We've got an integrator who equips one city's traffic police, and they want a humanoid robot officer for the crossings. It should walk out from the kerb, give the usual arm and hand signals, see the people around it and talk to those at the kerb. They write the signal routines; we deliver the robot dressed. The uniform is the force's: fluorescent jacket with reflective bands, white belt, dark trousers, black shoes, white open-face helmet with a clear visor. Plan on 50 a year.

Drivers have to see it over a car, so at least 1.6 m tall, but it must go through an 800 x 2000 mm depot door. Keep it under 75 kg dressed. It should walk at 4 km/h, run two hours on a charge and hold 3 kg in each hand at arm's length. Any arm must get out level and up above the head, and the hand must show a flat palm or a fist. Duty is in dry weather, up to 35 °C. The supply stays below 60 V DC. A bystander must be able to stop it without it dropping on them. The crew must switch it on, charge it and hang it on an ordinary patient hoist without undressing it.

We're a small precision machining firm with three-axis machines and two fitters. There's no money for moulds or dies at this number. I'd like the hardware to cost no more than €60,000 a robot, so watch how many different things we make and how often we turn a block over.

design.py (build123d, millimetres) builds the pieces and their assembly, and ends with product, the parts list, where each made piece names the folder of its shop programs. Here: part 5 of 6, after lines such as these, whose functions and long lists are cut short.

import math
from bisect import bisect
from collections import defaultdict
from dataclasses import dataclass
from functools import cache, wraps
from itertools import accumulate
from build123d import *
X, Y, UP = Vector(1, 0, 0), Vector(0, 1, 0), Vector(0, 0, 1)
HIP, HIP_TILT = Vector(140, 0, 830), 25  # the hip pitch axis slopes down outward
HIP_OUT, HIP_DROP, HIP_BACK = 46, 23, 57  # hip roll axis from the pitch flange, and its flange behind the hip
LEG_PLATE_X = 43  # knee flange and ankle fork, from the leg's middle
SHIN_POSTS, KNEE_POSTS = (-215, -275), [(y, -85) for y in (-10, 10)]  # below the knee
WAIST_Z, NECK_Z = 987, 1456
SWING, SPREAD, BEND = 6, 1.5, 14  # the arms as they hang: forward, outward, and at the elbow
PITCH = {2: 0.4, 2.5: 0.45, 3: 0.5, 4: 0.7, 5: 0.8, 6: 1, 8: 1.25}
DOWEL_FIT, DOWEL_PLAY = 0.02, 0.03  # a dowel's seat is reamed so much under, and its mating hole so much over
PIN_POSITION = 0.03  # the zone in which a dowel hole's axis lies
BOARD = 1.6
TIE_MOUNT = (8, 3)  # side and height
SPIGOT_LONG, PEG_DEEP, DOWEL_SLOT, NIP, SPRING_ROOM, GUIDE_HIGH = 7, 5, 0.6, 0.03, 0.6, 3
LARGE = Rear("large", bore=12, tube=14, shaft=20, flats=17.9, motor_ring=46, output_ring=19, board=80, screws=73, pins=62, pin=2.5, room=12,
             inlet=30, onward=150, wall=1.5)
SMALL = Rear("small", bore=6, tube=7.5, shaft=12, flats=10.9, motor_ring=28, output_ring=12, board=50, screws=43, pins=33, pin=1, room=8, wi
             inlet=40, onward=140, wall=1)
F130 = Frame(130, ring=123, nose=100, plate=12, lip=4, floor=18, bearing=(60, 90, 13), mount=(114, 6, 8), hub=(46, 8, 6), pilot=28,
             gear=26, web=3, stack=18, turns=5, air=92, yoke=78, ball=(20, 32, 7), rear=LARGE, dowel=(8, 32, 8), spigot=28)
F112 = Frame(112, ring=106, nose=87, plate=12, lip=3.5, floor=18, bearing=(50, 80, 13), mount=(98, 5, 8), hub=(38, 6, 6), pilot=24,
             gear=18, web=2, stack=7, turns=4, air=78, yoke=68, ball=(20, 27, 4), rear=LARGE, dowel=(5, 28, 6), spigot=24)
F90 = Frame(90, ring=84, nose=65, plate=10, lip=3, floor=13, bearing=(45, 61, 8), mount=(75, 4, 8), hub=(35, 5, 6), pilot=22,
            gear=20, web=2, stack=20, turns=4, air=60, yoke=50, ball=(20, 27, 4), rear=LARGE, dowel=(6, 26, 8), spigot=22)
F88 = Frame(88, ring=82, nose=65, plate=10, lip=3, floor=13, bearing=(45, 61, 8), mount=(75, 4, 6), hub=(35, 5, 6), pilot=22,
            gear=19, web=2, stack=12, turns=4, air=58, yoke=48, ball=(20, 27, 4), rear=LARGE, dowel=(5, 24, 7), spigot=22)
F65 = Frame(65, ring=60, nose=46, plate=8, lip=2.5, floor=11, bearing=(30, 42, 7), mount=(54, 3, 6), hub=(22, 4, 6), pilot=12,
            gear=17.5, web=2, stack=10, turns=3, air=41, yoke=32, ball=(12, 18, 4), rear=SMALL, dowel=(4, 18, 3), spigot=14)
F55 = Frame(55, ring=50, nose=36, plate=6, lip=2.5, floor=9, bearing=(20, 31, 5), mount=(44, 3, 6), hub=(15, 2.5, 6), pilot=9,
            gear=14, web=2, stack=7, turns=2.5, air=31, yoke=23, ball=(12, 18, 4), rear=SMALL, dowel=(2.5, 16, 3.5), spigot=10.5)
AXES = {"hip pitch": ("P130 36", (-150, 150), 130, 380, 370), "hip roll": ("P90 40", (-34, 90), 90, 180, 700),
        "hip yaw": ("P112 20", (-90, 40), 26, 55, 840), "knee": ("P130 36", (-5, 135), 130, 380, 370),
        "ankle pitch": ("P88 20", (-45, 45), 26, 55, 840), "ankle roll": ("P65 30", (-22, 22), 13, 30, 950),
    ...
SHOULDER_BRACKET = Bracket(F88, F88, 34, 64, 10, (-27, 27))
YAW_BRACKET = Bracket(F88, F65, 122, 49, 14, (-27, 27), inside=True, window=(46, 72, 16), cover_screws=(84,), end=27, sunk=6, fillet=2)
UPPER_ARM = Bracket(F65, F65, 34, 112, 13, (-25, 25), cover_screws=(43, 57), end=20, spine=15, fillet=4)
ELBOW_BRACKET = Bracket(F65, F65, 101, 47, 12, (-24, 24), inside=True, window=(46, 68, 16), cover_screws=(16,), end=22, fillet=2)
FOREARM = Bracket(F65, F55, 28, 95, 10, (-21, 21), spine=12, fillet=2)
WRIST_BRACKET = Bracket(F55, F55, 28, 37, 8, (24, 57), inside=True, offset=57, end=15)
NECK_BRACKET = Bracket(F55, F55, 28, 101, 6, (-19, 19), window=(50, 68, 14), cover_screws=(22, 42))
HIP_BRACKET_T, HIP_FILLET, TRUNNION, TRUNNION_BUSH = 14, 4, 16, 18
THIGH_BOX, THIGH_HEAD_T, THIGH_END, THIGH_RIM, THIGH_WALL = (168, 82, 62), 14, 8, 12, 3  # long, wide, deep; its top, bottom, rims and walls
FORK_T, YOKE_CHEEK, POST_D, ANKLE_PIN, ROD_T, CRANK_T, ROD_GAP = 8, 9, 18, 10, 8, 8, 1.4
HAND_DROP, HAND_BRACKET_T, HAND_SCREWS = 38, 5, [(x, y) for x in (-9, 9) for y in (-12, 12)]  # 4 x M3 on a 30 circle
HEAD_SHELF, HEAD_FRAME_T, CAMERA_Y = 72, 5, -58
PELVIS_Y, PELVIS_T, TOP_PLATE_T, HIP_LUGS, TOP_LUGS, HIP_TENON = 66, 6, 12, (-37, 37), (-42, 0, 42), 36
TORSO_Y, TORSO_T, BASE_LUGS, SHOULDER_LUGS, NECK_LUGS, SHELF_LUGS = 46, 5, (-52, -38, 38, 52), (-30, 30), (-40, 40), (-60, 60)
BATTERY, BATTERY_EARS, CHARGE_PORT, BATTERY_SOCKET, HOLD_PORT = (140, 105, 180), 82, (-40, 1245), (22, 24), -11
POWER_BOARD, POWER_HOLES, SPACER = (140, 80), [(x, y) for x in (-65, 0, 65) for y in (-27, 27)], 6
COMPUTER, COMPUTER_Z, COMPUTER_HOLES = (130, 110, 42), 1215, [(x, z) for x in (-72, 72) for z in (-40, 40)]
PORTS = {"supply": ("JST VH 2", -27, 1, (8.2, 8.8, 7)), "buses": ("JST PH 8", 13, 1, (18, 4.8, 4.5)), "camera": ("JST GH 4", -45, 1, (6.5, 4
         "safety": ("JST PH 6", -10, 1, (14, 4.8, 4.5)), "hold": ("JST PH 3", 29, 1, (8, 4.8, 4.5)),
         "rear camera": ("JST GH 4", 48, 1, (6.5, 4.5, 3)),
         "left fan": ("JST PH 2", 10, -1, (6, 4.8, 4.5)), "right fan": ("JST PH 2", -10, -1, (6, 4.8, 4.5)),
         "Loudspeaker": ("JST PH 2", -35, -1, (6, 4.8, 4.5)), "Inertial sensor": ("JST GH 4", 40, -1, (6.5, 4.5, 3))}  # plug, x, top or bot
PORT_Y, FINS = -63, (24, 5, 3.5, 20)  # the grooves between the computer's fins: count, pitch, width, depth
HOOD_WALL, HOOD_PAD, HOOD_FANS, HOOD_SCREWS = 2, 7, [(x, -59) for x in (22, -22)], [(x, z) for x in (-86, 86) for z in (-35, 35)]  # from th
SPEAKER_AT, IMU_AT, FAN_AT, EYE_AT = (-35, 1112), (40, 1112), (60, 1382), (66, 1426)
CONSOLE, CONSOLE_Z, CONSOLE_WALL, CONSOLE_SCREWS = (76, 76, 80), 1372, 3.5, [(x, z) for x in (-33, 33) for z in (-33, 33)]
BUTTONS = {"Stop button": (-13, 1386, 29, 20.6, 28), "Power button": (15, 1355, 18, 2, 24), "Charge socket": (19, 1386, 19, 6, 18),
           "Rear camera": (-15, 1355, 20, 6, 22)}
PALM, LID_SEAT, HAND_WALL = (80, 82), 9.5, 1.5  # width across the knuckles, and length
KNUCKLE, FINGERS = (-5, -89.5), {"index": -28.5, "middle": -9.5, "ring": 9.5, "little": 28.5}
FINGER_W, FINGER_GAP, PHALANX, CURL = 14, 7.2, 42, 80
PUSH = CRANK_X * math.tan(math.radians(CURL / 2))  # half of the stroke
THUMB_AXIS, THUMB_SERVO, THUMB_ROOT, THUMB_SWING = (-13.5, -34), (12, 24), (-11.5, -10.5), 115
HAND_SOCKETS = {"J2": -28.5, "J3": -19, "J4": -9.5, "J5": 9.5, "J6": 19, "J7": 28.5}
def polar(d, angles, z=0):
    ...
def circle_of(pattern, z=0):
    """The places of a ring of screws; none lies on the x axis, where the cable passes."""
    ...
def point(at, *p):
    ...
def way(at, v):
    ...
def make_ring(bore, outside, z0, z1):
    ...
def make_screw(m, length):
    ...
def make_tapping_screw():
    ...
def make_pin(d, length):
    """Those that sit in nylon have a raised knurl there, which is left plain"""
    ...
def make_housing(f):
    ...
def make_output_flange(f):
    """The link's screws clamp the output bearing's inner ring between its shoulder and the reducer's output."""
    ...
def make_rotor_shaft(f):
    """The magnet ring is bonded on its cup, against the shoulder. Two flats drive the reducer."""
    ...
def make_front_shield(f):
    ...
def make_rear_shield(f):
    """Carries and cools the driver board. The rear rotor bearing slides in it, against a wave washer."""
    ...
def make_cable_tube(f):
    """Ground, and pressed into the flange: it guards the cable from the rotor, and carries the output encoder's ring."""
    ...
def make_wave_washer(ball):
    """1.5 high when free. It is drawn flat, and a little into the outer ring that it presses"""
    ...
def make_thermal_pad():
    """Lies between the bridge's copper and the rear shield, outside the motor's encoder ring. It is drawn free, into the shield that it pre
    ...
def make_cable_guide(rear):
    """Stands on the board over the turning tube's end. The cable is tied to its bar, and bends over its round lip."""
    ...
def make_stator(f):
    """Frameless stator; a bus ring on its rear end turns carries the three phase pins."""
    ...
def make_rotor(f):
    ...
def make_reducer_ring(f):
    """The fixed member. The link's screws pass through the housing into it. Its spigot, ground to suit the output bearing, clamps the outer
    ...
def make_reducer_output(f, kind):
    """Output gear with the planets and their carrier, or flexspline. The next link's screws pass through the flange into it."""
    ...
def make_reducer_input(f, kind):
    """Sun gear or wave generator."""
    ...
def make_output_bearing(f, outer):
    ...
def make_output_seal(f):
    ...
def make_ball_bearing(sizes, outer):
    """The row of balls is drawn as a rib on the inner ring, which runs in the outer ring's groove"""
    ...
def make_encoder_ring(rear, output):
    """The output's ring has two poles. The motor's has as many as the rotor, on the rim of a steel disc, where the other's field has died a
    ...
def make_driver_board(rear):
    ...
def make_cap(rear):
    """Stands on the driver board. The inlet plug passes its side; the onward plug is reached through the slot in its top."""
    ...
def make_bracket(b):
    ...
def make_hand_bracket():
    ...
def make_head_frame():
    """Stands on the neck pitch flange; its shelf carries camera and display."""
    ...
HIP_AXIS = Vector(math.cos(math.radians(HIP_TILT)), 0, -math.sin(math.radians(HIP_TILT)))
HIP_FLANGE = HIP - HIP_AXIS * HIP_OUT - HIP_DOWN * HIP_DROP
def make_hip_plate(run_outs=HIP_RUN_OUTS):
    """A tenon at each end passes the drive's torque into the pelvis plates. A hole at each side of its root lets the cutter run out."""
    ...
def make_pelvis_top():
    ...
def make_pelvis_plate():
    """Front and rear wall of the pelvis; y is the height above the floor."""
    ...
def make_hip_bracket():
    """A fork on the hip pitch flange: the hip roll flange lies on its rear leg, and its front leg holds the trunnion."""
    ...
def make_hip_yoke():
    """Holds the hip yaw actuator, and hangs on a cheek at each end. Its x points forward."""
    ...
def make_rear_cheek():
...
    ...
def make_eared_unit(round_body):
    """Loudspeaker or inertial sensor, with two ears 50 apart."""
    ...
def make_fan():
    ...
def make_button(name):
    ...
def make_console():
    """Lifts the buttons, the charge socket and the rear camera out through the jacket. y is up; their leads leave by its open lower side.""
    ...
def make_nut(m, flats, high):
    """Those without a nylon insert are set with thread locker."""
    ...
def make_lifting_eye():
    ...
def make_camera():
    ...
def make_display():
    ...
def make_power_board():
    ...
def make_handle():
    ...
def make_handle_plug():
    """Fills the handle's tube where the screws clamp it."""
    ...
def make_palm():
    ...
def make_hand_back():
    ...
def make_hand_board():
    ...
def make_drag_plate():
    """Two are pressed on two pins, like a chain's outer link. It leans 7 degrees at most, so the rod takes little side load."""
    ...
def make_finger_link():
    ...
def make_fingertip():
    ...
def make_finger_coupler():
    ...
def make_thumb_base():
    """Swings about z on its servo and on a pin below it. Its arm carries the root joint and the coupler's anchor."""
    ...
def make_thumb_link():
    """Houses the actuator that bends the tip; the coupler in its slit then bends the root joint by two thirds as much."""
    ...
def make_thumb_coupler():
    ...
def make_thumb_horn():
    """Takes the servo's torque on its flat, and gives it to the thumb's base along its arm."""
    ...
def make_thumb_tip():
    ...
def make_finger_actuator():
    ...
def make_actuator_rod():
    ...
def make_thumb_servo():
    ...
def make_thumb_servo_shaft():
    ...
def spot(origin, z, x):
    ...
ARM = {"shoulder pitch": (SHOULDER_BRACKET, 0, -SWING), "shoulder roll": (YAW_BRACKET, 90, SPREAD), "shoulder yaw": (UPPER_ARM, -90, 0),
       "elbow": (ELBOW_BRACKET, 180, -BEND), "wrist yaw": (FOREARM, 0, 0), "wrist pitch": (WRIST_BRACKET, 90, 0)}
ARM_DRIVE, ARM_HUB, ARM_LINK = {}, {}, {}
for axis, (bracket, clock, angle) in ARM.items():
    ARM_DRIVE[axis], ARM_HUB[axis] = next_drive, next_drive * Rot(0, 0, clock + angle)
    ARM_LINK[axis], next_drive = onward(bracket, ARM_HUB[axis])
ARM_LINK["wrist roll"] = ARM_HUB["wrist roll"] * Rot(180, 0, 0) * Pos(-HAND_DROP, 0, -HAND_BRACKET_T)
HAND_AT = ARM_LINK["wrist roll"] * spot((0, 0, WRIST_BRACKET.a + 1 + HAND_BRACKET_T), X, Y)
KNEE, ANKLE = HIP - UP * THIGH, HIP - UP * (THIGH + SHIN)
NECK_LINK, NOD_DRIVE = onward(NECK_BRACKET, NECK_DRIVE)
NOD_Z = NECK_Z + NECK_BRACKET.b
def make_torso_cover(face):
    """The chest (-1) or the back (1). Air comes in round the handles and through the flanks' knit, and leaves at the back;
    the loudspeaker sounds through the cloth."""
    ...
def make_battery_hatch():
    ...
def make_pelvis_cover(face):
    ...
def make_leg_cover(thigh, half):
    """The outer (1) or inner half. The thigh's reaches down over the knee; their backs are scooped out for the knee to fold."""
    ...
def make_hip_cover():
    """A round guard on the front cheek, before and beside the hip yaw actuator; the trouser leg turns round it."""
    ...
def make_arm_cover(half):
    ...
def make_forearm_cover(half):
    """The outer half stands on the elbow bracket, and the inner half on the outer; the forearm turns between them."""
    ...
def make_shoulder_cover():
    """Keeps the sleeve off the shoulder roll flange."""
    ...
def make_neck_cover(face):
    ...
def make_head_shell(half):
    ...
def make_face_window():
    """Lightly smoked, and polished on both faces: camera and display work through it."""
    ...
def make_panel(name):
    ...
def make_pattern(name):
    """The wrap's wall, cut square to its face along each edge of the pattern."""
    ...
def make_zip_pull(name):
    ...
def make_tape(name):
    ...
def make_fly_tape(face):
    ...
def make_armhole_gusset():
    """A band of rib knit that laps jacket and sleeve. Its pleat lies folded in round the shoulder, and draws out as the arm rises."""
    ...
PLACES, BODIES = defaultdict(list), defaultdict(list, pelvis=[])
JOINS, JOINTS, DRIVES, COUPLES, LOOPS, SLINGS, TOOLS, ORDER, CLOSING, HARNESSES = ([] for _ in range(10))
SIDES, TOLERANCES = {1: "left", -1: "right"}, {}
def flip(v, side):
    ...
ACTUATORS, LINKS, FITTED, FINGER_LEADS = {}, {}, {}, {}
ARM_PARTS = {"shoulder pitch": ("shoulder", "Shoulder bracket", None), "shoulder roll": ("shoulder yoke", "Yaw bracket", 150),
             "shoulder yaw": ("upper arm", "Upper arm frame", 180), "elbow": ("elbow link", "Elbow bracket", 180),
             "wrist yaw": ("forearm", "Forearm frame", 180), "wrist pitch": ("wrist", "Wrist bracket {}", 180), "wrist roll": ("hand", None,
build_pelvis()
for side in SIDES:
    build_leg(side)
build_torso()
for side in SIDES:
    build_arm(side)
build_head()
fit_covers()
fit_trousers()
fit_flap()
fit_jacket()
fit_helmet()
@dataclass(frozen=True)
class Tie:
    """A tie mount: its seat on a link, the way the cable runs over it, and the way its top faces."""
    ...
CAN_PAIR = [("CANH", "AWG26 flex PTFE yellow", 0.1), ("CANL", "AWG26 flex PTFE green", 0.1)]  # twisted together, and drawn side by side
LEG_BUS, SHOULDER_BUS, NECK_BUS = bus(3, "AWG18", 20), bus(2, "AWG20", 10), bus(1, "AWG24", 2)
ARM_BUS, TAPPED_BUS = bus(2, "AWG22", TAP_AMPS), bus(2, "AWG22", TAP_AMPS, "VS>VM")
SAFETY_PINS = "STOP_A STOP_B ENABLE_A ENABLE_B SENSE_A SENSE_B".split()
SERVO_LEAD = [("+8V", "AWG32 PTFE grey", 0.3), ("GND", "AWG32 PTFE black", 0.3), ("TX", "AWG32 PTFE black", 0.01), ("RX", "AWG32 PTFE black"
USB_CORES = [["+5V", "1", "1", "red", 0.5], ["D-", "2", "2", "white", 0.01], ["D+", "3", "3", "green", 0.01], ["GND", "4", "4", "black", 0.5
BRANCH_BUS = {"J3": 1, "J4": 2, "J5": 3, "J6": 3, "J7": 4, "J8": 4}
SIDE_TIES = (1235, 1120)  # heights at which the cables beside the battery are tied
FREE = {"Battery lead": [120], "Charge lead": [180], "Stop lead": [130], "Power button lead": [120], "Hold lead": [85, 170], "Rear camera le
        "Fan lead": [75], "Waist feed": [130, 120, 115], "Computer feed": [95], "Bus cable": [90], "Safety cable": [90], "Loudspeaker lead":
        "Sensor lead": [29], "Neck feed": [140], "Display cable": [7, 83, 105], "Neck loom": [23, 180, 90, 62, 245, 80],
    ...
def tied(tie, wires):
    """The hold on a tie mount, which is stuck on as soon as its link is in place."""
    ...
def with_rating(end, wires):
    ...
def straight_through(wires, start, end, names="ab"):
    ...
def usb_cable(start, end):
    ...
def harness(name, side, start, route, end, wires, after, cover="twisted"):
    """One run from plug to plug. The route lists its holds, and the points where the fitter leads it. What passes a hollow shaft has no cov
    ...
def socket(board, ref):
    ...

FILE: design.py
def inlet(drive, **more):
    return socket(drive.board, "J1") | {"out": way(drive.deck, polar(2, [drive.f.rear.inlet])[0]), **more}


def outlet(drive, after=None):
    """The onward cable is threaded through the cable tube, plugged in and tied before the cap goes on."""
    return socket(drive.board, "J2") | {"out": -way(drive.deck, polar(2, [drive.f.rear.onward])[0]), "fitted_in_place": True, "after": after or drive.guide}


def terminal(copy, by, at, out, row=X, **more):
    return {"on": copy, "by": by, "at": Vector(at), "out": out, "row": row, **more}


def branch_nets(ref, wires):
    """The power board has a name of its own for each branch's supply and bus."""
    nets = {"VM": f"VM{ref[1:]}", "CANH": f"CAN{BRANCH_BUS[ref]}H", "CANL": f"CAN{BRANCH_BUS[ref]}L"}
    return [[f"{nets[net]}>{net}" if net in nets else net, *rest] for net, *rest in wires]


def feed(name, side, ref, route, end, wires, after):
    """A branch from the power board to its first driver board."""
    harness(name, side, socket(POWER, ref) | {"keyed": "label"}, route, end | {"keyed": "label"}, wires, after)
    HARNESSES[-1]["wires"] = branch_nets(ref, HARNESSES[-1]["wires"])


def shaft_way(drive, sense=1, after=""):
    """From the onward socket over the cable guide and down the cable tube to the flange, or back (-1)."""
    seat = polar(drive.f.rear.output_ring - 1.5, [drive.f.rear.onward], BOARD + GUIDE_HIGH)[0]
    rising = polar(2, [drive.f.rear.onward], -0.12 * (drive.f.rear is LARGE))[0].normalized()
    tie = Tie(point(drive.deck, seat), way(drive.deck, rising) * -sense, -drive.out, drive.guide, after)
    return [tie, point(drive.deck, 0, 0, -8), drive.mount.position][::sense]


def led(at, side, on, *stops):
    """A route given on the left, in the frame at; its ties stand on the link on."""
    place, aim = lambda p: flip(point(at, *p), side or 1), lambda v: flip(way(at, v), side or 1)
    return [Tie(place(s.seat), aim(s.along), aim(s.up), on) if isinstance(s, Tie) else place(s) for s in stops]


def bracket_way(b):
    """From the parent's flange over the bracket to the next actuator's inlet."""
    plug = b.child.board + 3.5
    if b is SHOULDER_BRACKET:
        return [(b.a - 5, 0, 16), (b.a - 21, 7, 17.5), Tie((b.a - 17, 19, b.thick), (X + Y).normalized(), UP), (b.a, 25, 20), (plug - 10, 26, 18)]
    if b is WRIST_BRACKET:
        return [(b.a - 1, 4, -5), Tie((b.a - 4, 21, 0), Y, -UP), (b.a + 5, 35, -4), (plug - 2, 42, 1)]
    if b.inside:
        return [(b.a - 2, 0, 4), (b.a - 11, 0, -2.5), Tie((b.window[1] + 6, 0, TIE_MOUNT[1]), -X, -UP), (plug + 2, 0, 6)]
    if b.spine:
        return [(b.a - 3, 0, b.thick + 8), Tie((b.spine, 0, b.b - 64), UP, X), (b.spine + 13, 0, b.b - 46), (plug - 7, 0, b.b - 42)]
    return [(b.a - 3, 0, b.thick + 11), Tie((b.child.plate, 0, b.window[0] - 9), UP, X), (19, 0, b.b - 47), (plug - 7, 0, b.b - 42)]


def wire_waist():
    """Both legs' branches go down beside the battery and through the waist as one loose bundle, so that neither winds round the other."""
    near, over, far, down, through, under, last = FREE["Leg loom"]
    plate = LINKS["Torso back plate", "torso"]
    holds = {"top": tied(Tie(Vector(40, TORSO_Y, 1354), X, -Y, plate), LEG_BUS), "fork": {"at": UP * (WAIST_Z - 8), "along": -UP},
             **{name: tied(Tie(Vector(84, TORSO_Y, z), -UP, -Y, plate), LEG_BUS * 2) for name, z in zip(("high", "low"), SIDE_TIES)}}
    runs = [["left feed", near, Vector(68, 14, 1324), Vector(80, 26, 1290), "high"],
            ["right feed", over, Vector(-48, 22, 1340), Vector(0, 39, 1357), "top", far, Vector(74, 39, 1340), Vector(86, 40, 1295), "high"],
            ["high", down, "low", through, *led(Pos(), 0, None, (76, 16, 1073), (40, 0, 1071), (11, 0, 1069), (0, 0, 1045)), "fork"]]
    ends, wires = {}, []
    for (side, word), ref in zip(SIDES.items(), ("J3", "J4")):
        start, end, tie = (f"{word} {name}" for name in ("feed", "hip", "pelvis"))
        drop, below, across = led(Pos(0, 0, WAIST_Z) * Rot(0, 0, 90 - 90 * side), 0, LINKS["Pelvis top", "pelvis"], (3, 6, -26),
                                  Tie((22, 21, -TOP_PLATE_T), (X + Y).normalized(), -UP), (42, 44, -28))
        plugs = socket(POWER, ref), inlet(ACTUATORS[f"{word} hip pitch"])
        ends |= {name: with_rating(plug, LEG_BUS) | {"keyed": "label", "fitted_in_place": True} for name, plug in zip((start, end), plugs)}
        holds[tie] = tied(below, LEG_BUS)
        runs.append(["fork", under, drop, tie, last, across, end])
        wires += branch_nets(ref, straight_through(LEG_BUS, *plugs, (start, end)))
    HARNESSES.append({"name": "Leg loom", "after": POWER, "ends": ends, "holds": holds, "runs": runs, "wires": wires})


def wire_leg(side):
    word, here, hung = SIDES[side], Pos(HIP.X, 0, 0), f"@{SIDES[side]} hip yoke"
    pitch, roll, yaw, knee, lift, tilt = (ACTUATORS[f"{word} {axis}"] for axis in list(AXES)[:6])
    route = led(spot(HIP_FLANGE, HIP_AXIS, -Y) * Pos(-HIP_BACK, 0, 0), side, LINKS[f"Hip bracket {word}", f"{word} hip"], (HIP_BACK, -2, 18),
                (HIP_BACK + 18, -22, 38), Tie((2 * HIP_BACK - HIP_BRACKET_T, -2, HIP_OUT - 4), Y, -X), (HIP_BACK + 20, HIP_DROP, HIP_OUT), (16, HIP_DROP, HIP_OUT))
    harness("Hip roll cable", side, outlet(pitch), shaft_way(pitch) + route + shaft_way(roll, -1, hung), outlet(roll, hung), LEG_BUS, hung, None)
    harness("Hip yaw cable", side, inlet(roll), led(here, side, None, (0, 125, 770), (0, 100, 759), (0, 70, 758)), inlet(yaw), LEG_BUS, hung)
    wall = THIGH_PLATE_X - THIGH_BOX[2] + THIGH_WALL
    route = led(here, side, LINKS["Thigh head", f"{word} thigh"], (0, 0, 665), Tie((wall, 0, 606), -UP, X), (-28, 0, 570), (-43, 0, 530))
    harness("Knee cable", side, outlet(yaw), shaft_way(yaw) + route, inlet(knee, after=f"@{word} leg"), LEG_BUS, f"@{word} thigh box", None)
    shin = LINKS["Shin plate", f"{word} shin"]
    route = led(here, side, shin, (58, -2, 442), Tie((LEG_PLATE_X + F130.plate, -16, 406), Vector(0, -1, -3).normalized(), X), (49, -28, 371), (35, -40, 352))
    harness("Ankle pitch cable", side, outlet(knee), shaft_way(knee) + route, inlet(lift), LEG_BUS, f"@{word} fork", None)
    route = led(here, side, shin, (48, 0, 296), (48, 0, 270), (39, -7, 254), *[Tie((LEG_PLATE_X, -15, KNEE.Z + z), -UP, -X) for z in SHIN_POSTS], (26, -40, 145), (2, -36, 120))
    harness("Ankle roll cable", side, outlet(lift), [point(lift.deck, polar(6, [LARGE.onward], 11)[0]), *route], inlet(tilt), TAPPED_BUS, f"@{word} fork")


def wire_arm(side):
    word, axes = SIDES[side], list(ARM_PARTS)
    drives = [ACTUATORS[f"{word} {axis}"] for axis in axes]
    up = led(Pos(), side, LINKS["Neck plate", "torso"], (22, -36, 1410), Tie((40, -32, NECK_Z - 11), X, -UP), (75, -38, 1442), (95, -33, 1435))
    feed("Arm feed", side, "J6" if side > 0 else "J7", up, inlet(drives[0]), SHOULDER_BUS, "@neck drive")
    for axis, following, a, b in zip(axes, axes[1:], drives, drives[1:]):
        bracket, (body, piece, _) = ARM[axis][0], ARM_PARTS[axis]
        route = shaft_way(a) + led(ARM_LINK[axis], side, LINKS[piece.format(word), f"{word} {body}"], *bracket_way(bracket))
        after = f"@{word} arm" if axis == "shoulder roll" else f"@{word} {body}" if bracket.inside else f"@{b.name} actuator"
        wires = SHOULDER_BUS if b.f.rear is LARGE else TAPPED_BUS if a.f.rear is LARGE else ARM_BUS
        end = inlet(b, fitted_in_place=True) if a.f is F55 else inlet(b)  # no plug passes the smallest pilot bore: its housing goes on behind it
        harness(f"{following.capitalize()} cable", side, outlet(a), route, end, wires, after, None)
    board, middle = LINKS["Hand board", f"{word} hand"], WRIST_BRACKET.a + 1 + HAND_BRACKET_T
    route = led(ARM_LINK["wrist roll"], side, LINKS["Hand bracket", f"{word} hand"], (HAND_DROP - 5, 0, -4), Tie((22, 0, 0), -X, -UP), (9, 0, 1), (7.7, 0, middle - 10))
    route += led(HAND_AT, side, None, (0, 0, -3), (3, 0, -14), (12, 0, -23))
    harness("Hand cable", side, outlet(drives[-1]), shaft_way(drives[-1]) + route, socket(board, "J1") | {"after": board, "fitted_in_place": True}, ARM_BUS, f"@{word} hand", None)

    def lead(name, digit, y, route):
        unit, at = FINGER_LEADS[f"{word} {digit}"]
        ref = next(ref for ref, u in HAND_SOCKETS.items() if u == side * y)
        harness(name, side, terminal(unit, "lead", at.position, way(at, UP), way(at, Y), pitch=1), route, socket(board, ref), SERVO_LEAD, board, None)

    for finger, y in FINGERS.items():
        lead(f"{finger.capitalize()} finger lead", f"{finger} finger", y, led(HAND_AT, side, None, (6.5, y, -20)))
    lead("Thumb servo lead", "thumb swing", 19, led(HAND_AT, side, None, (-8, -15, -19), (-7, 10, -18), (4, 19, -17), (12, 19, -23)))
    tx, ty = THUMB_AXIS
    lead("Thumb lead", "thumb", -19, led(HAND_AT, side, LINKS["Thumb base", f"{word} thumb base"], (tx, ty - 24, -4), (tx, ty - 15, 0), Tie((tx, ty - 4, -7), Y, UP),
                                         (-6, -27.5, -4), (0, -27, -13), (6, -23, -16), (12, -19, -22)))


def wire_torso():
    waist, turn, nod = (ACTUATORS[axis] for axis in ("waist yaw", "neck yaw", "neck pitch"))
    computer, front, closed = LINKS["Computer", "torso"], LINKS["Torso front plate", "torso"], LINKS["Inertial sensor", "torso"]
    port = lambda name: terminal(computer, PORTS[name][0], (PORTS[name][1], PORT_Y, COMPUTER_Z + PORTS[name][2] * COMPUTER[1] / 2), UP * PORTS[name][2])
    pair = lambda plus, size, amps: [(plus, f"{size} red", amps), ("GND", f"{size} black", amps)]
    back = TORSO_Y + TORSO_T
    battery, top = LINKS["Battery", "torso"], BATTERY_Z + BATTERY[2]
    harness("Battery lead", 0, terminal(battery, "lead", (BATTERY_SOCKET[0], back + 10, top - 40), Y, pitch=11), [(BATTERY_SOCKET[0], back + 52, top - 5)],
            socket(POWER, "J1") | {"out": Y}, pair("VBAT", "8 mm2 silicone", 40)[::-1], battery, None)
    stop, power, charge, rear = (terminal(LINKS[name, "torso"], "solder", (x, back + CONSOLE[2] - deep, z), -Y, pitch=3.5) for name, (x, z, *_, deep) in BUTTONS.items())
    contacts = [(f"{net}_{channel}", f"AWG24 {colour}", 0.02) for channel, colour in zip("AB", ("red", "blue")) for net in ("FEED", "STOP")]
    harness("Stop lead", 0, stop, [(-14, back + 30, 1372), (-19, back + 14, 1328), (-21, 42, 1322)], socket(POWER, "J2"), contacts, "@console", "braid")
    harness("Power button lead", 0, power, [(12, back + 32, 1346), (5, back + 18, 1322), (0, back + 7, 1295)], terminal(battery, "JST PH 2", (0, back + 5, top), UP),
            pair("ON", "AWG24", 0.01), battery)
    harness("Charge lead", 0, charge, [(10, back + 42, 1374), (-4, back + 42, 1334), (-22, back + 44, 1296), (-36, back + 42, 1258)],
            terminal(battery, "XT30", (CHARGE_PORT[0], back + 10, CHARGE_PORT[1]), Y, after=battery), pair("CHARGE", "AWG16 silicone", 8)[::-1], charge["on"])
    x = PORTS["hold"][1]
    harness("Hold lead", 0, terminal(battery, "JST PH 3", (HOLD_PORT, back + 5, top), UP),
            [(HOLD_PORT, back + 4, 1295), (-12, 43, 1322), Tie(Vector(0, TORSO_Y, 1338), (X + UP).normalized(), -Y, LINKS["Torso back plate", "torso"]),
             (18, 22, 1344), (x, -48, 1322), (x, PORT_Y, 1300)], port("hold"), [("HOLD", "AWG26 white", 0.01), *pair("OFF", "AWG26", 0.01)], battery)
    x = PORTS["rear camera"][1]
    harness("Rear camera lead", 0, rear | {"by": "lead", "pitch": 1.5},
            [(-12, back + 35, 1342), (-6, back + 10, 1318), (8, 44, 1324),
             Tie(Vector(20, TORSO_Y, 1338), (X + UP).normalized(), -Y, LINKS["Torso back plate", "torso"]),
             (38, 22, 1344), (x, -48, 1322), (x, PORT_Y, 1300)], port("rear camera"), USB_CORES, closed)
    for side, ref in ((1, "J11"), (-1, "J12")):
        x = PORTS[name := f"{SIDES[side]} fan"][1]
        y, z = -back - HOOD_FACE - HOOD_PAD - 5, COMPUTER_Z + HOOD_FANS[0][1] - 20
        harness("Computer fan lead", side, terminal(LINKS["Computer fan", side], "lead", (x, y, z), -UP, pitch=1.5), [(x, y + 8, z - 13), (x, PORT_Y - 10, z - 11)],
                port(name), pair("FAN", "AWG26", 0.1), "@hood")
        harness("Fan lead", side, terminal(LINKS["Fan", side], "lead", (side * (FAN_AT[0] - 12), back + 5, FAN_AT[1] - 20), -UP, pitch=1.5),
                [(side * 43, back + 6, 1330), (side * 42, back - 6, 1320)], socket(POWER, ref), pair("FAN", "AWG26", 0.1), "@console")
    route = led(Pos(), 0, front, (68, -14, 1324), (82, -28, 1290), *[Tie((84, -TORSO_Y, z), -UP, Y) for z in SIDE_TIES], (80, -16, 1062), (62, 0, 1052))
    feed("Waist feed", 0, "J5", route, inlet(waist), SHOULDER_BUS, closed)
    harness("Computer feed", 0, socket(POWER, "J10"), [(-27, -48, 1328), (-27, PORT_Y, 1305)], port("supply"), pair("+12V", "AWG20", 3.8), closed)
    lines = [(f"CAN{n}{net[-1]}", *rest) for n in (1, 2, 3, 4) for net, *rest in CAN_PAIR]
    harness("Bus cable", 0, socket(POWER, "J9"), [(13, -48, 1320), (13, PORT_Y, 1300)], port("buses"), lines, closed)
    lines = [(net, "AWG26 white", 0.01) for net in SAFETY_PINS]
    harness("Safety cable", 0, socket(POWER, "J13"), [(-11, -48, 1320), (-10, PORT_Y, 1300)], port("safety"), lines, closed)
    for name, piece, (x, z), top, wires in (("Loudspeaker lead", "Loudspeaker", SPEAKER_AT, 20, [("SPK+", "AWG24 red", 1), ("SPK-", "AWG24 black", 1)]),
                                            ("Sensor lead", "Inertial sensor", IMU_AT, 16, USB_CORES)):
        harness(name, 0, terminal(LINKS[piece, "torso"], "lead", (x, -back - 8, z + top), UP, pitch=1.5), [], port(piece), wires, closed)
    feed("Neck feed", 0, "J8", [(-58, -4, 1385), (-44, 0, 1408)], inlet(turn), NECK_BUS, "@neck drive")
    neck, frame = LINKS["Neck bracket", "neck"], LINKS["Head frame", "head"]
    cheek = NECK_BRACKET.a + 1 + HEAD_FRAME_T
    route = led(Pos(0, 0, NOD_Z), 0, frame, (cheek + 4, -2, 5), Tie((cheek, -4, 22), UP, X), (cheek - 2, -2, 38), (12, -10, 42), (0, -45, 42))
    harness("Display cable", 0, outlet(nod), shaft_way(nod) + route,
            terminal(LINKS["Face display", "head"], "JST PH 4", (0, -70, NOD_Z + HEAD_SHELF - 30), Y, fitted_in_place=True), NECK_BUS, "@head frame", None)

    # The neck's branch and the camera's cable pass the neck yaw actuator as one bundle.
    lens = terminal(LINKS["Camera", "head"], "JST GH 4", (12, CAMERA_Y + 12.5, NOD_Z + HEAD_SHELF + 12), Y, after="@head frame", fitted_in_place=True)
    rise, low, *across = led(NECK_LINK, 0, neck, *bracket_way(NECK_BRACKET))
    *over, high, bend, last = led(Pos(0, 1.3, NOD_Z), 0, frame, (6, 8, -42), (-26, 12, -36), (-42, 4, -15), (-24, 0, 0), (cheek - 5, 0, 0), (cheek + 14, 2, 14),
                                  Tie((cheek, 3, 58), UP, X), (cheek - 4, -6, HEAD_SHELF + 12), (14, -24, HEAD_SHELF + 12))
    runs = [("a", "fork"), ("computer", Vector(-45, PORT_Y + 6, 1305), Vector(-20, -25, 1350), UP * 1392, "fork"), ("fork", UP * NECK_Z, rise, "neck"),
            ("neck", *across, "b"), ("neck", *over, "head"), ("head", bend, last, "camera")]
    HARNESSES.append({"name": "Neck loom", "after": neck,
                      "ends": {"a": outlet(turn), "b": inlet(nod, after="@neck pitch actuator"),
                               "computer": port("camera") | {"fitted_in_place": True}, "camera": lens},
                      "holds": {"fork": {"at": point(turn.deck, 0, 0, -6), "along": UP}, "neck": tied(low, NECK_BUS), "head": tied(high, NECK_BUS)},
                      "runs": [[start, length, *rest] for (start, *rest), length in zip(runs, FREE["Neck loom"])],
                      "wires": straight_through(NECK_BUS, outlet(turn), inlet(nod)), "cables": [usb_cable("computer", "camera")]})


POWER = LINKS["Power board", "torso"]
wire_torso()
wire_waist()
for side in SIDES:
    wire_leg(side)
    wire_arm(side)


def limb(word, **angles):
    return {f"{word} {name.replace('_', ' ')}": angle for name, angle in angles.items()}


def fist(word, share):
    return {f"{word} {finger} finger stroke": 2 * PUSH * share for finger in FINGERS} | limb(word, thumb_stroke=-2 * share, thumb_swing=40 * share)


def stride(leg):
    return limb(leg, hip_pitch=-19, hip_roll=3, hip_yaw=4, knee=44, ankle_pitch=26, ankle_roll=3)


LEVEL = {"shoulder_pitch": SWING, "shoulder_roll": 88, "elbow": 12, "wrist_yaw": -60, "thumb_stroke": -2}
STOP = {"shoulder_pitch": -125, "shoulder_roll": 8, "shoulder_yaw": -10, "elbow": 12, "wrist_yaw": 90, "wrist_roll": 15, "wrist_pitch": 5}
WAVE = {"shoulder_pitch": -72, "shoulder_roll": 18, "shoulder_yaw": 60, "elbow": -68, "wrist_yaw": 30, "wrist_roll": -15, "wrist_pitch": 5}
POSES = [(stride("left") | limb("left", shoulder_pitch=20, shoulder_roll=11) | fist("left", 0.7)
          | limb("right", shoulder_pitch=-22, shoulder_roll=5, elbow=-30) | fist("right", 0.9), 1.2),
         (limb("left", **STOP) | limb("right", shoulder_roll=10) | {"neck pitch": -8}, 1.7),
         (stride("right") | limb("left", **LEVEL) | limb("right", **WAVE) | {"neck yaw": 55, "waist yaw": 12}, 1.8),
         ({}, 1.6)]
REST = {drive["joint"]: 0 for drive in DRIVES}
SHOW = [{"move": REST | pose, "seconds": seconds} for pose, seconds in POSES]

# ---------------------------------------------------------------- the product
HARD_ALLOY, ANODISED, BLACK, GREY = "aluminium 7075-T6", "anodised aluminium", "black plastic", "grey plastic"
YELLOW, NAVY, SILVER, WHITE = "#c3dc1c fabric", "#101119 fabric", "#b4b4bc fabric", "#f0f0ec fabric"


def made(folder, material, finish, **more):
    return {"folder": folder, "material": material, "finish": finish, **more}


def bought(name, **more):
    return {"bought": name, **more}


def thread(male, d, pitch, z0, z1, x=0, y=0):
    return {"male": male, "d": d, "pitch": pitch, "from": [x, y, z0], "to": [x, y, z1]}


def tapped_ring(pattern, depth, length):
    return [thread(False, pattern[1], PITCH[pattern[1]], -depth, -depth - length, p.X, p.Y) for p in circle_of(pattern)]


PIN_HOLES = [round(d + fit, 2) for d in (2.5, 3, 4, 5, 6, 8, TRUNNION) for fit in (-DOWEL_FIT, DOWEL_PLAY)]


def close_holes(piece):
    """Every dowel hole that the shop cuts is held in a close position, so that any actuator fits any link."""
    bores = [face for face in piece.faces().filter_by(GeomType.CYLINDER) if face.is_circular_concave and round(2 * face.radius, 2) in PIN_HOLES]
    return [{"at": face.position_at(0.5, 0.5), "position": PIN_POSITION} for face in bores]


def copies(name, piece):
    if not name.startswith("Reducer") and (features := close_holes(piece)):
        TOLERANCES[name] = {"features": features}
    return [at * piece for at in PLACES[name]]


if __name__ == "__main__":
    assembly = Compound(children=[
        *copies("Pelvis top", make_pelvis_top()),  # Pelvis top
        *copies("Housing 88", make_housing(F88)),  # Housing 88
        *copies("Output bearing 88 outer", make_output_bearing(F88, True)),  # Output bearing 88 outer
        *copies("Output bearing 88 inner", make_output_bearing(F88, False)),  # Output bearing 88 inner
        *copies("Output seal 88", make_output_seal(F88)),  # Output seal 88
        *copies("Output flange 88", make_output_flange(F88)),  # Output flange 88
        *copies("Reducer P88 50 ring", make_reducer_ring(F88)),  # Reducer P88 50 ring
        *copies("Reducer P88 50 output", make_reducer_output(F88, "planetary")),  # Reducer P88 50 output
        *copies("Reducer P88 50 input", make_reducer_input(F88, "planetary")),  # Reducer P88 50 input
        *copies("Front shield 88", make_front_shield(F88)),  # Front shield 88
        *copies("Rotor bearing 20x27x4 outer", make_ball_bearing(F88.ball, True)),  # Rotor bearing 20x27x4 outer
        *copies("Rotor bearing 20x27x4 inner", make_ball_bearing(F88.ball, False)),  # Rotor bearing 20x27x4 inner
        *copies("Rotor shaft 88", make_rotor_shaft(F88)),  # Rotor shaft 88
        *copies("Rotor 88", make_rotor(F88)),  # Rotor 88
        *copies("Stator 88", make_stator(F88)),  # Stator 88
        *copies("Rear shield 88", make_rear_shield(F88)),  # Rear shield 88
        *copies("Wave washer 18", make_wave_washer(F55.ball)),  # Wave washer 18
        *copies("Wave washer 27", make_wave_washer(F88.ball)),  # Wave washer 27
        *copies("Wave washer 32", make_wave_washer(F130.ball)),  # Wave washer 32
        *copies("Thermal pad", make_thermal_pad()),  # Thermal pad
        *copies("Motor encoder ring large", make_encoder_ring(LARGE, False)),  # Motor encoder ring large
        *copies("Cable tube 88", make_cable_tube(F88)),  # Cable tube 88
        *copies("Output encoder ring large", make_encoder_ring(LARGE, True)),  # Output encoder ring large
        *copies("Driver board large", make_driver_board(LARGE)),  # Driver board large
        *copies("Cable guide large", make_cable_guide(LARGE)),  # Cable guide large
        *copies("Actuator cap large", make_cap(LARGE)),  # Actuator cap large
        *copies("Screw M2.5x10", make_screw(2.5, 10)),  # Screw M2.5x10
        *copies("Torso base", make_torso_base()),  # Torso base
        *copies("Screw M4x16", make_screw(4, 16)),  # Screw M4x16
        *copies("Screw M5x30", make_screw(5, 30)),  # Screw M5x30
        *copies("Pelvis plate", make_pelvis_plate()),  # Pelvis plate
        *copies("Screw M6x16", make_screw(6, 16)),  # Screw M6x16
        *copies("Housing 130", make_housing(F130)),  # Housing 130
        *copies("Output bearing 130 outer", make_output_bearing(F130, True)),  # Output bearing 130 outer
        *copies("Output bearing 130 inner", make_output_bearing(F130, False)),  # Output bearing 130 inner
        *copies("Output seal 130", make_output_seal(F130)),  # Output seal 130
        *copies("Output flange 130", make_output_flange(F130)),  # Output flange 130
        *copies("Reducer P130 36 ring", make_reducer_ring(F130)),  # Reducer P130 36 ring
        *copies("Reducer P130 36 output", make_reducer_output(F130, "planetary")),  # Reducer P130 36 output
        *copies("Reducer P130 36 input", make_reducer_input(F130, "planetary")),  # Reducer P130 36 input
        *copies("Front shield 130", make_front_shield(F130)),  # Front shield 130
        *copies("Rotor bearing 20x32x7 outer", make_ball_bearing(F130.ball, True)),  # Rotor bearing 20x32x7 outer
        *copies("Rotor bearing 20x32x7 inner", make_ball_bearing(F130.ball, False)),  # Rotor bearing 20x32x7 inner
        *copies("Rotor shaft 130", make_rotor_shaft(F130)),  # Rotor shaft 130
        *copies("Rotor 130", make_rotor(F130)),  # Rotor 130
        *copies("Stator 130", make_stator(F130)),  # Stator 130
        *copies("Rear shield 130", make_rear_shield(F130)),  # Rear shield 130
        *copies("Cable tube 130", make_cable_tube(F130)),  # Cable tube 130
        *copies("Hip plate", make_hip_plate()),  # Hip plate
        *copies("Screw M6x20", make_screw(6, 20)),  # Screw M6x20
        *copies("Hip bracket left", make_hip_bracket(1)),  # Hip bracket left
        *copies("Screw M8x40", make_screw(8, 40)),  # Screw M8x40
        *copies("Housing 90", make_housing(F90)),  # Housing 90
        *copies("Output bearing 90 outer", make_output_bearing(F90, True)),  # Output bearing 90 outer
        *copies("Output bearing 90 inner", make_output_bearing(F90, False)),  # Output bearing 90 inner
        *copies("Output seal 90", make_output_seal(F90)),  # Output seal 90
        *copies("Output flange 90", make_output_flange(F90)),  # Output flange 90
        *copies("Reducer P90 40 ring", make_reducer_ring(F90)),  # Reducer P90 40 ring
        *copies("Reducer P90 40 output", make_reducer_output(F90, "planetary")),  # Reducer P90 40 output
        *copies("Reducer P90 40 input", make_reducer_input(F90, "planetary")),  # Reducer P90 40 input
        *copies("Front shield 90", make_front_shield(F90)),  # Front shield 90
        *copies("Rotor shaft 90", make_rotor_shaft(F90)),  # Rotor shaft 90
        *copies("Rotor 90", make_rotor(F90)),  # Rotor 90
        *copies("Stator 90", make_stator(F90)),  # Stator 90
        *copies("Rear shield 90", make_rear_shield(F90)),  # Rear shield 90
        *copies("Cable tube 90", make_cable_tube(F90)),  # Cable tube 90
        *copies("Housing 112", make_housing(F112)),  # Housing 112
        *copies("Output bearing 112 outer", make_output_bearing(F112, True)),  # Output bearing 112 outer
        *copies("Output bearing 112 inner", make_output_bearing(F112, False)),  # Output bearing 112 inner
        *copies("Output seal 112", make_output_seal(F112)),  # Output seal 112
        *copies("Output flange 112", make_output_flange(F112)),  # Output flange 112
        *copies("Reducer P112 20 ring", make_reducer_ring(F112)),  # Reducer P112 20 ring
        *copies("Reducer P112 20 output", make_reducer_output(F112, "planetary")),  # Reducer P112 20 output
        *copies("Reducer P112 20 input", make_reducer_input(F112, "planetary")),  # Reducer P112 20 input
        *copies("Front shield 112", make_front_shield(F112)),  # Front shield 112
        *copies("Rotor shaft 112", make_rotor_shaft(F112)),  # Rotor shaft 112
        *copies("Rotor 112", make_rotor(F112)),  # Rotor 112
        *copies("Stator 112", make_stator(F112)),  # Stator 112
        *copies("Rear shield 112", make_rear_shield(F112)),  # Rear shield 112
        *copies("Cable tube 112", make_cable_tube(F112)),  # Cable tube 112
        *copies("Pin 5x24", make_pin(5, 24)),  # Pin 5x24
        *copies("Pin 2.5x16", make_pin(2.5, 16)),  # Pin 2.5x16
        *copies("Pin 3x12", make_pin(3, 12)),  # Pin 3x12
        *copies("Pin 4x12", make_pin(4, 12)),  # Pin 4x12
        *copies("Pin 4x18", make_pin(4, 18)),  # Pin 4x18
        *copies("Pin 5x14", make_pin(5, 14)),  # Pin 5x14
        *copies("Pin 5x28", make_pin(5, 28)),  # Pin 5x28
        *copies("Pin 6x14", make_pin(6, 14)),  # Pin 6x14
        *copies("Pin 6x26", make_pin(6, 26)),  # Pin 6x26
        *copies("Pin 8x32", make_pin(8, 32)),  # Pin 8x32
        *copies("Pin 16x28", make_pin(TRUNNION, 28)),  # Pin 16x28
        *copies("Reducer P88 20 ring", make_reducer_ring(F88)),  # Reducer P88 20 ring
        *copies("Reducer P88 20 output", make_reducer_output(F88, "planetary")),  # Reducer P88 20 output
        *copies("Reducer P88 20 input", make_reducer_input(F88, "planetary")),  # Reducer P88 20 input
        *copies("Hip yoke", make_hip_yoke()),  # Hip yoke
        *copies("Hip cheek rear", make_rear_cheek()),  # Hip cheek rear
        *copies("Hip cheek front", make_front_cheek()),  # Hip cheek front
        *copies("Hip bush", make_bush(12, TRUNNION)),  # Hip bush
        *copies("Hip cover left", make_hip_cover(1)),  # Hip cover left
        *copies("Hip cover right", make_hip_cover(-1)),  # Hip cover right
        *copies("Screw M4x30", make_screw(4, 30)),  # Screw M4x30
        *copies("Screw M5x35", make_screw(5, 35)),  # Screw M5x35
        *copies("Thigh head", make_thigh_head()),  # Thigh head
        *copies("Thigh plate", make_thigh_plate()),  # Thigh plate
        *copies("Shin plate", make_shin_plate()),  # Shin plate
        *copies("Screw M8x35", make_screw(8, 35)),  # Screw M8x35
        *copies("Shin post", make_shin_post()),  # Shin post
        *copies("Calf plate", make_calf_plate()),  # Calf plate
        *copies("Ankle crank", make_ankle_crank()),  # Ankle crank
        *copies("Screw M5x25", make_screw(5, 25)),  # Screw M5x25
        *copies("Screw M5x20", make_screw(5, 20)),  # Screw M5x20
        *copies("Screw M6x40", make_screw(6, 40)),  # Screw M6x40
        *copies("Housing 65", make_housing(F65)),  # Housing 65
        *copies("Output bearing 65 outer", make_output_bearing(F65, True)),  # Output bearing 65 outer
        *copies("Output bearing 65 inner", make_output_bearing(F65, False)),  # Output bearing 65 inner
        *copies("Output seal 65", make_output_seal(F65)),  # Output seal 65
        *copies("Output flange 65", make_output_flange(F65)),  # Output flange 65
        *copies("Reducer P65 30 ring", make_reducer_ring(F65)),  # Reducer P65 30 ring
        *copies("Reducer P65 30 output", make_reducer_output(F65, "planetary")),  # Reducer P65 30 output
        *copies("Reducer P65 30 input", make_reducer_input(F65, "planetary")),  # Reducer P65 30 input
        *copies("Front shield 65", make_front_shield(F65)),  # Front shield 65
        *copies("Rotor bearing 12x18x4 outer", make_ball_bearing(F55.ball, True)),  # Rotor bearing 12x18x4 outer
        *copies("Rotor bearing 12x18x4 inner", make_ball_bearing(F55.ball, False)),  # Rotor bearing 12x18x4 inner
        *copies("Rotor shaft 65", make_rotor_shaft(F65)),  # Rotor shaft 65
        *copies("Rotor 65", make_rotor(F65)),  # Rotor 65
        *copies("Stator 65", make_stator(F65)),  # Stator 65
        *copies("Rear shield 65", make_rear_shield(F65)),  # Rear shield 65
        *copies("Motor encoder ring small", make_encoder_ring(SMALL, False)),  # Motor encoder ring small
        *copies("Cable tube 65", make_cable_tube(F65)),  # Cable tube 65
        *copies("Output encoder ring small", make_encoder_ring(SMALL, True)),  # Output encoder ring small
        *copies("Driver board small", make_driver_board(SMALL)),  # Driver board small
        *copies("Cable guide small", make_cable_guide(SMALL)),  # Cable guide small
        *copies("Actuator cap small", make_cap(SMALL)),  # Actuator cap small
        *copies("Ankle yoke", make_ankle_yoke()),  # Ankle yoke
        *copies("Ankle pin", make_pin(ANKLE_PIN, 18)),  # Ankle pin
        *copies("Screw M3x12", make_screw(3, 12)),  # Screw M3x12
        *copies("Ankle bush", make_bush(9)),  # Ankle bush
        *copies("Fork plate", make_fork_plate()),  # Fork plate
        *copies("Screw M6x30", make_screw(6, 30)),  # Screw M6x30
        *copies("Foot plate", make_foot_plate()),  # Foot plate
        *copies("Foot bracket", make_foot_bracket()),  # Foot bracket
        *copies("Toe bracket", make_toe_bracket()),  # Toe bracket
        *copies("Screw M5x16", make_screw(5, 16)),  # Screw M5x16
        *copies("Insert M3", make_ring(3, 4, -5, 0)),  # Insert M3
        *copies("Screw M3x8", make_screw(3, 8)),  # Screw M3x8
        *copies("Sole", make_sole()),  # Sole
        *copies("Shoe quarter", make_panel("Shoe quarter")),  # Shoe quarter
        *copies("Shoe mudguard", make_panel("Shoe mudguard")),  # Shoe mudguard
        *copies("Shoe vamp", make_panel("Shoe vamp")),  # Shoe vamp
        *copies("Shoe counter", make_panel("Shoe counter")),  # Shoe counter
        *copies("Screw M4x25", make_screw(4, 25)),  # Screw M4x25
        *copies("Ankle bridge", make_ankle_bridge()),  # Ankle bridge
        *copies("Screw M5x12", make_screw(5, 12)),  # Screw M5x12
        *copies("Push rod", make_push_rod()),  # Push rod
        *copies("Crank pin", make_rod_pin("Crank pin")),  # Crank pin
        *copies("Yoke pin", make_rod_pin("Yoke pin")),  # Yoke pin
        *copies("Circlip", make_circlip()),  # Circlip
        *copies("Thigh cover inner left", make_leg_cover(True, -1, 1)),  # Thigh cover inner left
        *copies("Shin cover inner left", make_leg_cover(False, -1, 1)),  # Shin cover inner left
        *copies("Thigh cover outer left", make_leg_cover(True, 1, 1)),  # Thigh cover outer left
        *copies("Shin cover outer left", make_leg_cover(False, 1, 1)),  # Shin cover outer left
        *copies("Hip bracket right", make_hip_bracket(-1)),  # Hip bracket right
        *copies("Thigh cover inner right", make_leg_cover(True, -1, -1)),  # Thigh cover inner right
        *copies("Shin cover inner right", make_leg_cover(False, -1, -1)),  # Shin cover inner right
        *copies("Thigh cover outer right", make_leg_cover(True, 1, -1)),  # Thigh cover outer right
        *copies("Shin cover outer right", make_leg_cover(False, 1, -1)),  # Shin cover outer right
        *copies("Torso back plate", make_torso_plate(True)),  # Torso back plate
        *copies("Shelf", make_shelf()),  # Shelf
        *copies("Screw M4x12", make_screw(4, 12)),  # Screw M4x12

        *copies("Spacer", make_ring(3.2, 6, 0, SPACER)),  # Spacer
        *copies("Power board", make_power_board()),  # Power board
        *copies("Shoulder plate", make_shoulder_plate()),  # Shoulder plate
        *copies("Neck plate", make_neck_plate()),  # Neck plate
        *copies("Housing 55", make_housing(F55)),  # Housing 55
        *copies("Output bearing 55 outer", make_output_bearing(F55, True)),  # Output bearing 55 outer
        *copies("Output bearing 55 inner", make_output_bearing(F55, False)),  # Output bearing 55 inner
        *copies("Output seal 55", make_output_seal(F55)),  # Output seal 55
        *copies("Output flange 55", make_output_flange(F55)),  # Output flange 55
        *copies("Reducer S55 80 ring", make_reducer_ring(F55)),  # Reducer S55 80 ring
        *copies("Reducer S55 80 output", make_reducer_output(F55, "strain wave")),  # Reducer S55 80 output
        *copies("Reducer S55 80 input", make_reducer_input(F55, "strain wave")),  # Reducer S55 80 input
        *copies("Front shield 55", make_front_shield(F55)),  # Front shield 55
        *copies("Rotor shaft 55", make_rotor_shaft(F55)),  # Rotor shaft 55
        *copies("Rotor 55", make_rotor(F55)),  # Rotor 55
        *copies("Stator 55", make_stator(F55)),  # Stator 55
        *copies("Rear shield 55", make_rear_shield(F55)),  # Rear shield 55
        *copies("Cable tube 55", make_cable_tube(F55)),  # Cable tube 55
        *copies("Screw M3x16", make_screw(3, 16)),  # Screw M3x16
        *copies("Lifting eye", make_lifting_eye()),  # Lifting eye
        *copies("Nut M8", make_nut(8, 13, 6.8)),  # Nut M8
        *copies("Fan", make_fan()),  # Fan
        *copies("Console", make_console()),  # Console
        *copies("Stop button", make_button("Stop button")),  # Stop button
        *copies("Button nut", make_nut(16, 19, 4)),  # Button nut
        *copies("Power button", make_button("Power button")),  # Power button
        *copies("Charge socket", make_button("Charge socket")),  # Charge socket
        *copies("Rear camera", make_button("Rear camera")),  # Rear camera
        *copies("Torso front plate", make_torso_plate(False)),  # Torso front plate
        *copies("Computer", make_computer()),  # Computer
        *copies("Computer hood", make_computer_hood()),  # Computer hood
        *copies("Screw M4x8", make_screw(4, 8)),  # Screw M4x8
        *copies("Loudspeaker", make_eared_unit(True)),  # Loudspeaker
        *copies("Inertial sensor", make_eared_unit(False)),  # Inertial sensor
        *copies("Handle", make_handle()),  # Handle
        *copies("Handle plug", make_handle_plug()),  # Handle plug
        *copies("Lock nut M6", make_nut(6, 10, 7)),  # Lock nut M6
        *copies("Screw M6x35", make_screw(6, 35)),  # Screw M6x35
        *copies("Battery", make_battery()),  # Battery
        *copies("Screw M4x10", make_screw(4, 10)),  # Screw M4x10
        *copies("Shoulder bracket", make_bracket(SHOULDER_BRACKET)),  # Shoulder bracket
        *copies("Reducer S65 80 ring", make_reducer_ring(F65)),  # Reducer S65 80 ring
        *copies("Reducer S65 80 output", make_reducer_output(F65, "strain wave")),  # Reducer S65 80 output
        *copies("Reducer S65 80 input", make_reducer_input(F65, "strain wave")),  # Reducer S65 80 input
        *copies("Yaw bracket", make_bracket(YAW_BRACKET)),  # Yaw bracket
        *copies("Upper arm frame", make_bracket(UPPER_ARM)),  # Upper arm frame
        *copies("Elbow bracket", make_bracket(ELBOW_BRACKET)),  # Elbow bracket
        *copies("Forearm frame", make_bracket(FOREARM)),  # Forearm frame
        *copies("Screw M2.5x20", make_screw(2.5, 20)),  # Screw M2.5x20
        *copies("Wrist bracket left", make_bracket(WRIST_BRACKET, 1)),  # Wrist bracket left
        *copies("Palm left", make_palm(1)),  # Palm left
        *copies("Finger actuator", make_finger_actuator()),  # Finger actuator
        *copies("Finger actuator rod", make_actuator_rod()),  # Finger actuator rod
        *copies("Finger link", make_finger_link()),  # Finger link
        *copies("Fingertip", make_fingertip()),  # Fingertip
        *copies("Finger coupler", make_finger_coupler()),  # Finger coupler
        *copies("Pin 2x6", make_pin(2, 6)),  # Pin 2x6
        *copies("Pin 3x14", make_pin(3, 14)),  # Pin 3x14
        *copies("Drag plate", make_drag_plate()),  # Drag plate
        *copies("Drag pin 2x6", make_pin(2, 6)),  # Drag pin 2x6
        *copies("Drag pin 2x14", make_pin(2, FINGER_W)),  # Drag pin 2x14
        *copies("Knuckle pin", make_pin(3, PALM[0])),  # Knuckle pin
        *copies("Anchor pin", make_pin(2, PALM[0])),  # Anchor pin
        *copies("Thumb servo", make_thumb_servo()),  # Thumb servo
        *copies("Thumb servo shaft", make_thumb_servo_shaft()),  # Thumb servo shaft
        *copies("Thumb base", make_thumb_base()),  # Thumb base
        *copies("Thumb link", make_thumb_link()),  # Thumb link
        *copies("Thumb horn", make_thumb_horn()),  # Thumb horn
        *copies("Thumb tip", make_thumb_tip()),  # Thumb tip
        *copies("Pin 2x14", make_pin(2, 14)),  # Pin 2x14
        *copies("Pin 2x10", make_pin(2, 10)),  # Pin 2x10
        *copies("Thumb coupler", make_thumb_coupler()),  # Thumb coupler
        *copies("Pin 3x18", make_pin(3, 18)),  # Pin 3x18
        *copies("Pin 3x20", make_pin(3, 20)),  # Pin 3x20
        *copies("Hand board", make_hand_board()),  # Hand board
        *copies("Tapping screw", make_tapping_screw()),  # Tapping screw
        *copies("Hand back left", make_hand_back(1)),  # Hand back left
        *copies("Hand bracket", make_hand_bracket()),  # Hand bracket
        *copies("Screw M3x10", make_screw(3, 10)),  # Screw M3x10
        *copies("Forearm cover outer left", make_forearm_cover(1, 1)),  # Forearm cover outer left
        *copies("Forearm cover inner left", make_forearm_cover(-1, 1)),  # Forearm cover inner left
        *copies("Upper arm cover inner left", make_arm_cover(-1, 1)),  # Upper arm cover inner left
        *copies("Upper arm cover outer left", make_arm_cover(1, 1)),  # Upper arm cover outer left
        *copies("Shoulder cover left", make_shoulder_cover(1)),  # Shoulder cover left
        *copies("Wrist bracket right", make_bracket(WRIST_BRACKET, -1)),  # Wrist bracket right
        *copies("Palm right", make_palm(-1)),  # Palm right
        *copies("Hand back right", make_hand_back(-1)),  # Hand back right
        *copies("Forearm cover outer right", make_forearm_cover(1, -1)),  # Forearm cover outer right
        *copies("Forearm cover inner right", make_forearm_cover(-1, -1)),  # Forearm cover inner right
        *copies("Upper arm cover inner right", make_arm_cover(-1, -1)),  # Upper arm cover inner right
        *copies("Upper arm cover outer right", make_arm_cover(1, -1)),  # Upper arm cover outer right
        *copies("Shoulder cover right", make_shoulder_cover(-1)),  # Shoulder cover right
        *copies("Neck bracket", make_bracket(NECK_BRACKET)),  # Neck bracket
        *copies("Head frame", make_head_frame()),  # Head frame
        *copies("Camera", make_camera()),  # Camera
        *copies("Face display", make_display()),  # Face display
        *copies("Neck cover front", make_neck_cover(-1)),  # Neck cover front
        *copies("Neck cover back", make_neck_cover(1)),  # Neck cover back
        *copies("Pelvis cover front", make_pelvis_cover(-1)),  # Pelvis cover front
        *copies("Torso cover front", make_torso_cover(-1)),  # Torso cover front
        *copies("Pelvis cover back", make_pelvis_cover(1)),  # Pelvis cover back
        *copies("Torso cover back", make_torso_cover(1)),  # Torso cover back
        *copies("Battery hatch", make_battery_hatch()),  # Battery hatch
        *copies("Head shell left", make_head_shell(1)),  # Head shell left
        *copies("Head shell right", make_head_shell(-1)),  # Head shell right
        *copies("Face window", make_face_window()),  # Face window
        *copies("Waistband front", make_panel("Waistband front")),  # Waistband front
        *copies("Jacket front left", make_panel("Jacket front")),  # Jacket front left
        *copies("Jacket front right", make_panel("Jacket front", -1)),  # Jacket front right
        *copies("Jacket side left", make_panel("Jacket side")),  # Jacket side left
        *copies("Jacket side right", make_panel("Jacket side", -1)),  # Jacket side right
        *copies("Flank mesh left", make_panel("Flank mesh", 1)),  # Flank mesh left
        *copies("Flank mesh right", make_panel("Flank mesh", -1)),  # Flank mesh right
        *copies("Reflective band front left", make_panel("Reflective band front")),  # Reflective band front left
        *copies("Reflective band front right", make_panel("Reflective band front", -1)),  # Reflective band front right
        *copies("Jacket flap", make_panel("Jacket flap")),  # Jacket flap
        *copies("Reflective brace front left", make_panel("Reflective brace front")),  # Reflective brace front left
        *copies("Trouser top front left", make_panel("Trouser top front")),  # Trouser top front left
        *copies("Reflective brace front right", make_panel("Reflective brace front", -1)),  # Reflective brace front right
        *copies("Trouser top front right", make_panel("Trouser top front", -1)),  # Trouser top front right
        *copies("Waistband back", make_panel("Waistband back")),  # Waistband back
        *copies("Jacket yoke left", make_panel("Jacket yoke")),  # Jacket yoke left
        *copies("Jacket yoke right", make_panel("Jacket yoke", -1)),  # Jacket yoke right
        *copies("Jacket nape", make_panel("Jacket nape")),  # Jacket nape
        *copies("Reflective band back", make_panel("Reflective band back")),  # Reflective band back
        *copies("Reflective brace back left", make_panel("Reflective brace back")),  # Reflective brace back left
        *copies("Trouser top back left", make_panel("Trouser top back")),  # Trouser top back left
        *copies("Reflective brace back right", make_panel("Reflective brace back", -1)),  # Reflective brace back right
        *copies("Trouser top back right", make_panel("Trouser top back", -1)),  # Trouser top back right
        *copies("Jacket zip", make_tape("Jacket zip")),  # Jacket zip
        *copies("Elbow piping left", make_tape("Elbow piping")),  # Elbow piping left
        *copies("Elbow piping right", make_tape("Elbow piping", -1)),  # Elbow piping right
        *copies("Groin flash left", make_tape("Groin flash")),  # Groin flash left
        *copies("Groin band left", make_tape("Groin band")),  # Groin band left
        *copies("Calf zip", make_pattern("Calf zip")),  # Calf zip
        *copies("Groin flash right", make_tape("Groin flash", -1)),  # Groin flash right
        *copies("Groin band right", make_tape("Groin band", -1)),  # Groin band right
        *copies("Jacket zip pull", make_zip_pull("Jacket zip pull")),  # Jacket zip pull
        *copies("Brace piping left", make_tape("Brace piping")),  # Brace piping left
        *copies("Brace piping right", make_tape("Brace piping", -1)),  # Brace piping right
        *copies("Yoke piping left", make_tape("Yoke piping")),  # Yoke piping left
        *copies("Yoke piping right", make_tape("Yoke piping", -1)),  # Yoke piping right
        *copies("Flank piping left", make_tape("Flank piping")),  # Flank piping left
        *copies("Sleeve patch left", make_tape("Sleeve patch", 1)),  # Sleeve patch left
        *copies("Sleeve patch right", make_tape("Sleeve patch", -1)),  # Sleeve patch right
        *copies("Flank tape left", make_tape("Flank tape", 1)),  # Flank tape left
        *copies("Flank tape right", make_tape("Flank tape", -1)),  # Flank tape right
        *copies("Underarm tape", make_tape("Underarm tape", 1)),  # Underarm tape
        *copies("Flank piping right", make_tape("Flank piping", -1)),  # Flank piping right
        *copies("Side binding", make_tape("Side binding")),  # Side binding
        *copies("Armhole gusset left", make_armhole_gusset(1)),  # Armhole gusset left
        *copies("Armhole gusset right", make_armhole_gusset(-1)),  # Armhole gusset right
        *copies("Epaulette bar inner left", make_tape("Epaulette bar inner")),  # Epaulette bar inner left
        *copies("Epaulette bar inner right", make_tape("Epaulette bar inner", -1)),  # Epaulette bar inner right
        *copies("Epaulette bar outer left", make_tape("Epaulette bar outer")),  # Epaulette bar outer left
        *copies("Epaulette bar outer right", make_tape("Epaulette bar outer", -1)),  # Epaulette bar outer right
        *copies("Upper sleeve tape left", make_tape("Upper sleeve tape")),  # Upper sleeve tape left
        *copies("Upper sleeve tape right", make_tape("Upper sleeve tape", -1)),  # Upper sleeve tape right
        *copies("Lower sleeve tape left", make_tape("Lower sleeve tape")),  # Lower sleeve tape left
        *copies("Lower sleeve tape right", make_tape("Lower sleeve tape", -1)),  # Lower sleeve tape right
        *copies("Fly tape front", make_fly_tape("front")),  # Fly tape front
        *copies("Fly tape back", make_fly_tape("back")),  # Fly tape back
        *copies("Thigh zip", make_tape("Thigh zip")),  # Thigh zip
        *copies("Hip zip", make_tape("Hip zip")),  # Hip zip
        *copies("Hip zip pull", make_zip_pull("Hip zip pull", 1)),  # Hip zip pull
        *copies("Number badge", make_panel("Number badge")),  # Number badge
        *copies("Hip cap front left", make_panel("Hip cap front")),  # Hip cap front left
        *copies("Hip cap back left", make_panel("Hip cap back")),  # Hip cap back left
        *copies("Trouser thigh left", make_pattern("Trouser thigh")),  # Trouser thigh left
        *copies("Trouser leg left", make_pattern("Trouser leg")),  # Trouser leg left
        *copies("Hip panel left", make_pattern("Hip panel")),  # Hip panel left
        *copies("Hip panel back left", make_pattern("Hip panel back")),  # Hip panel back left
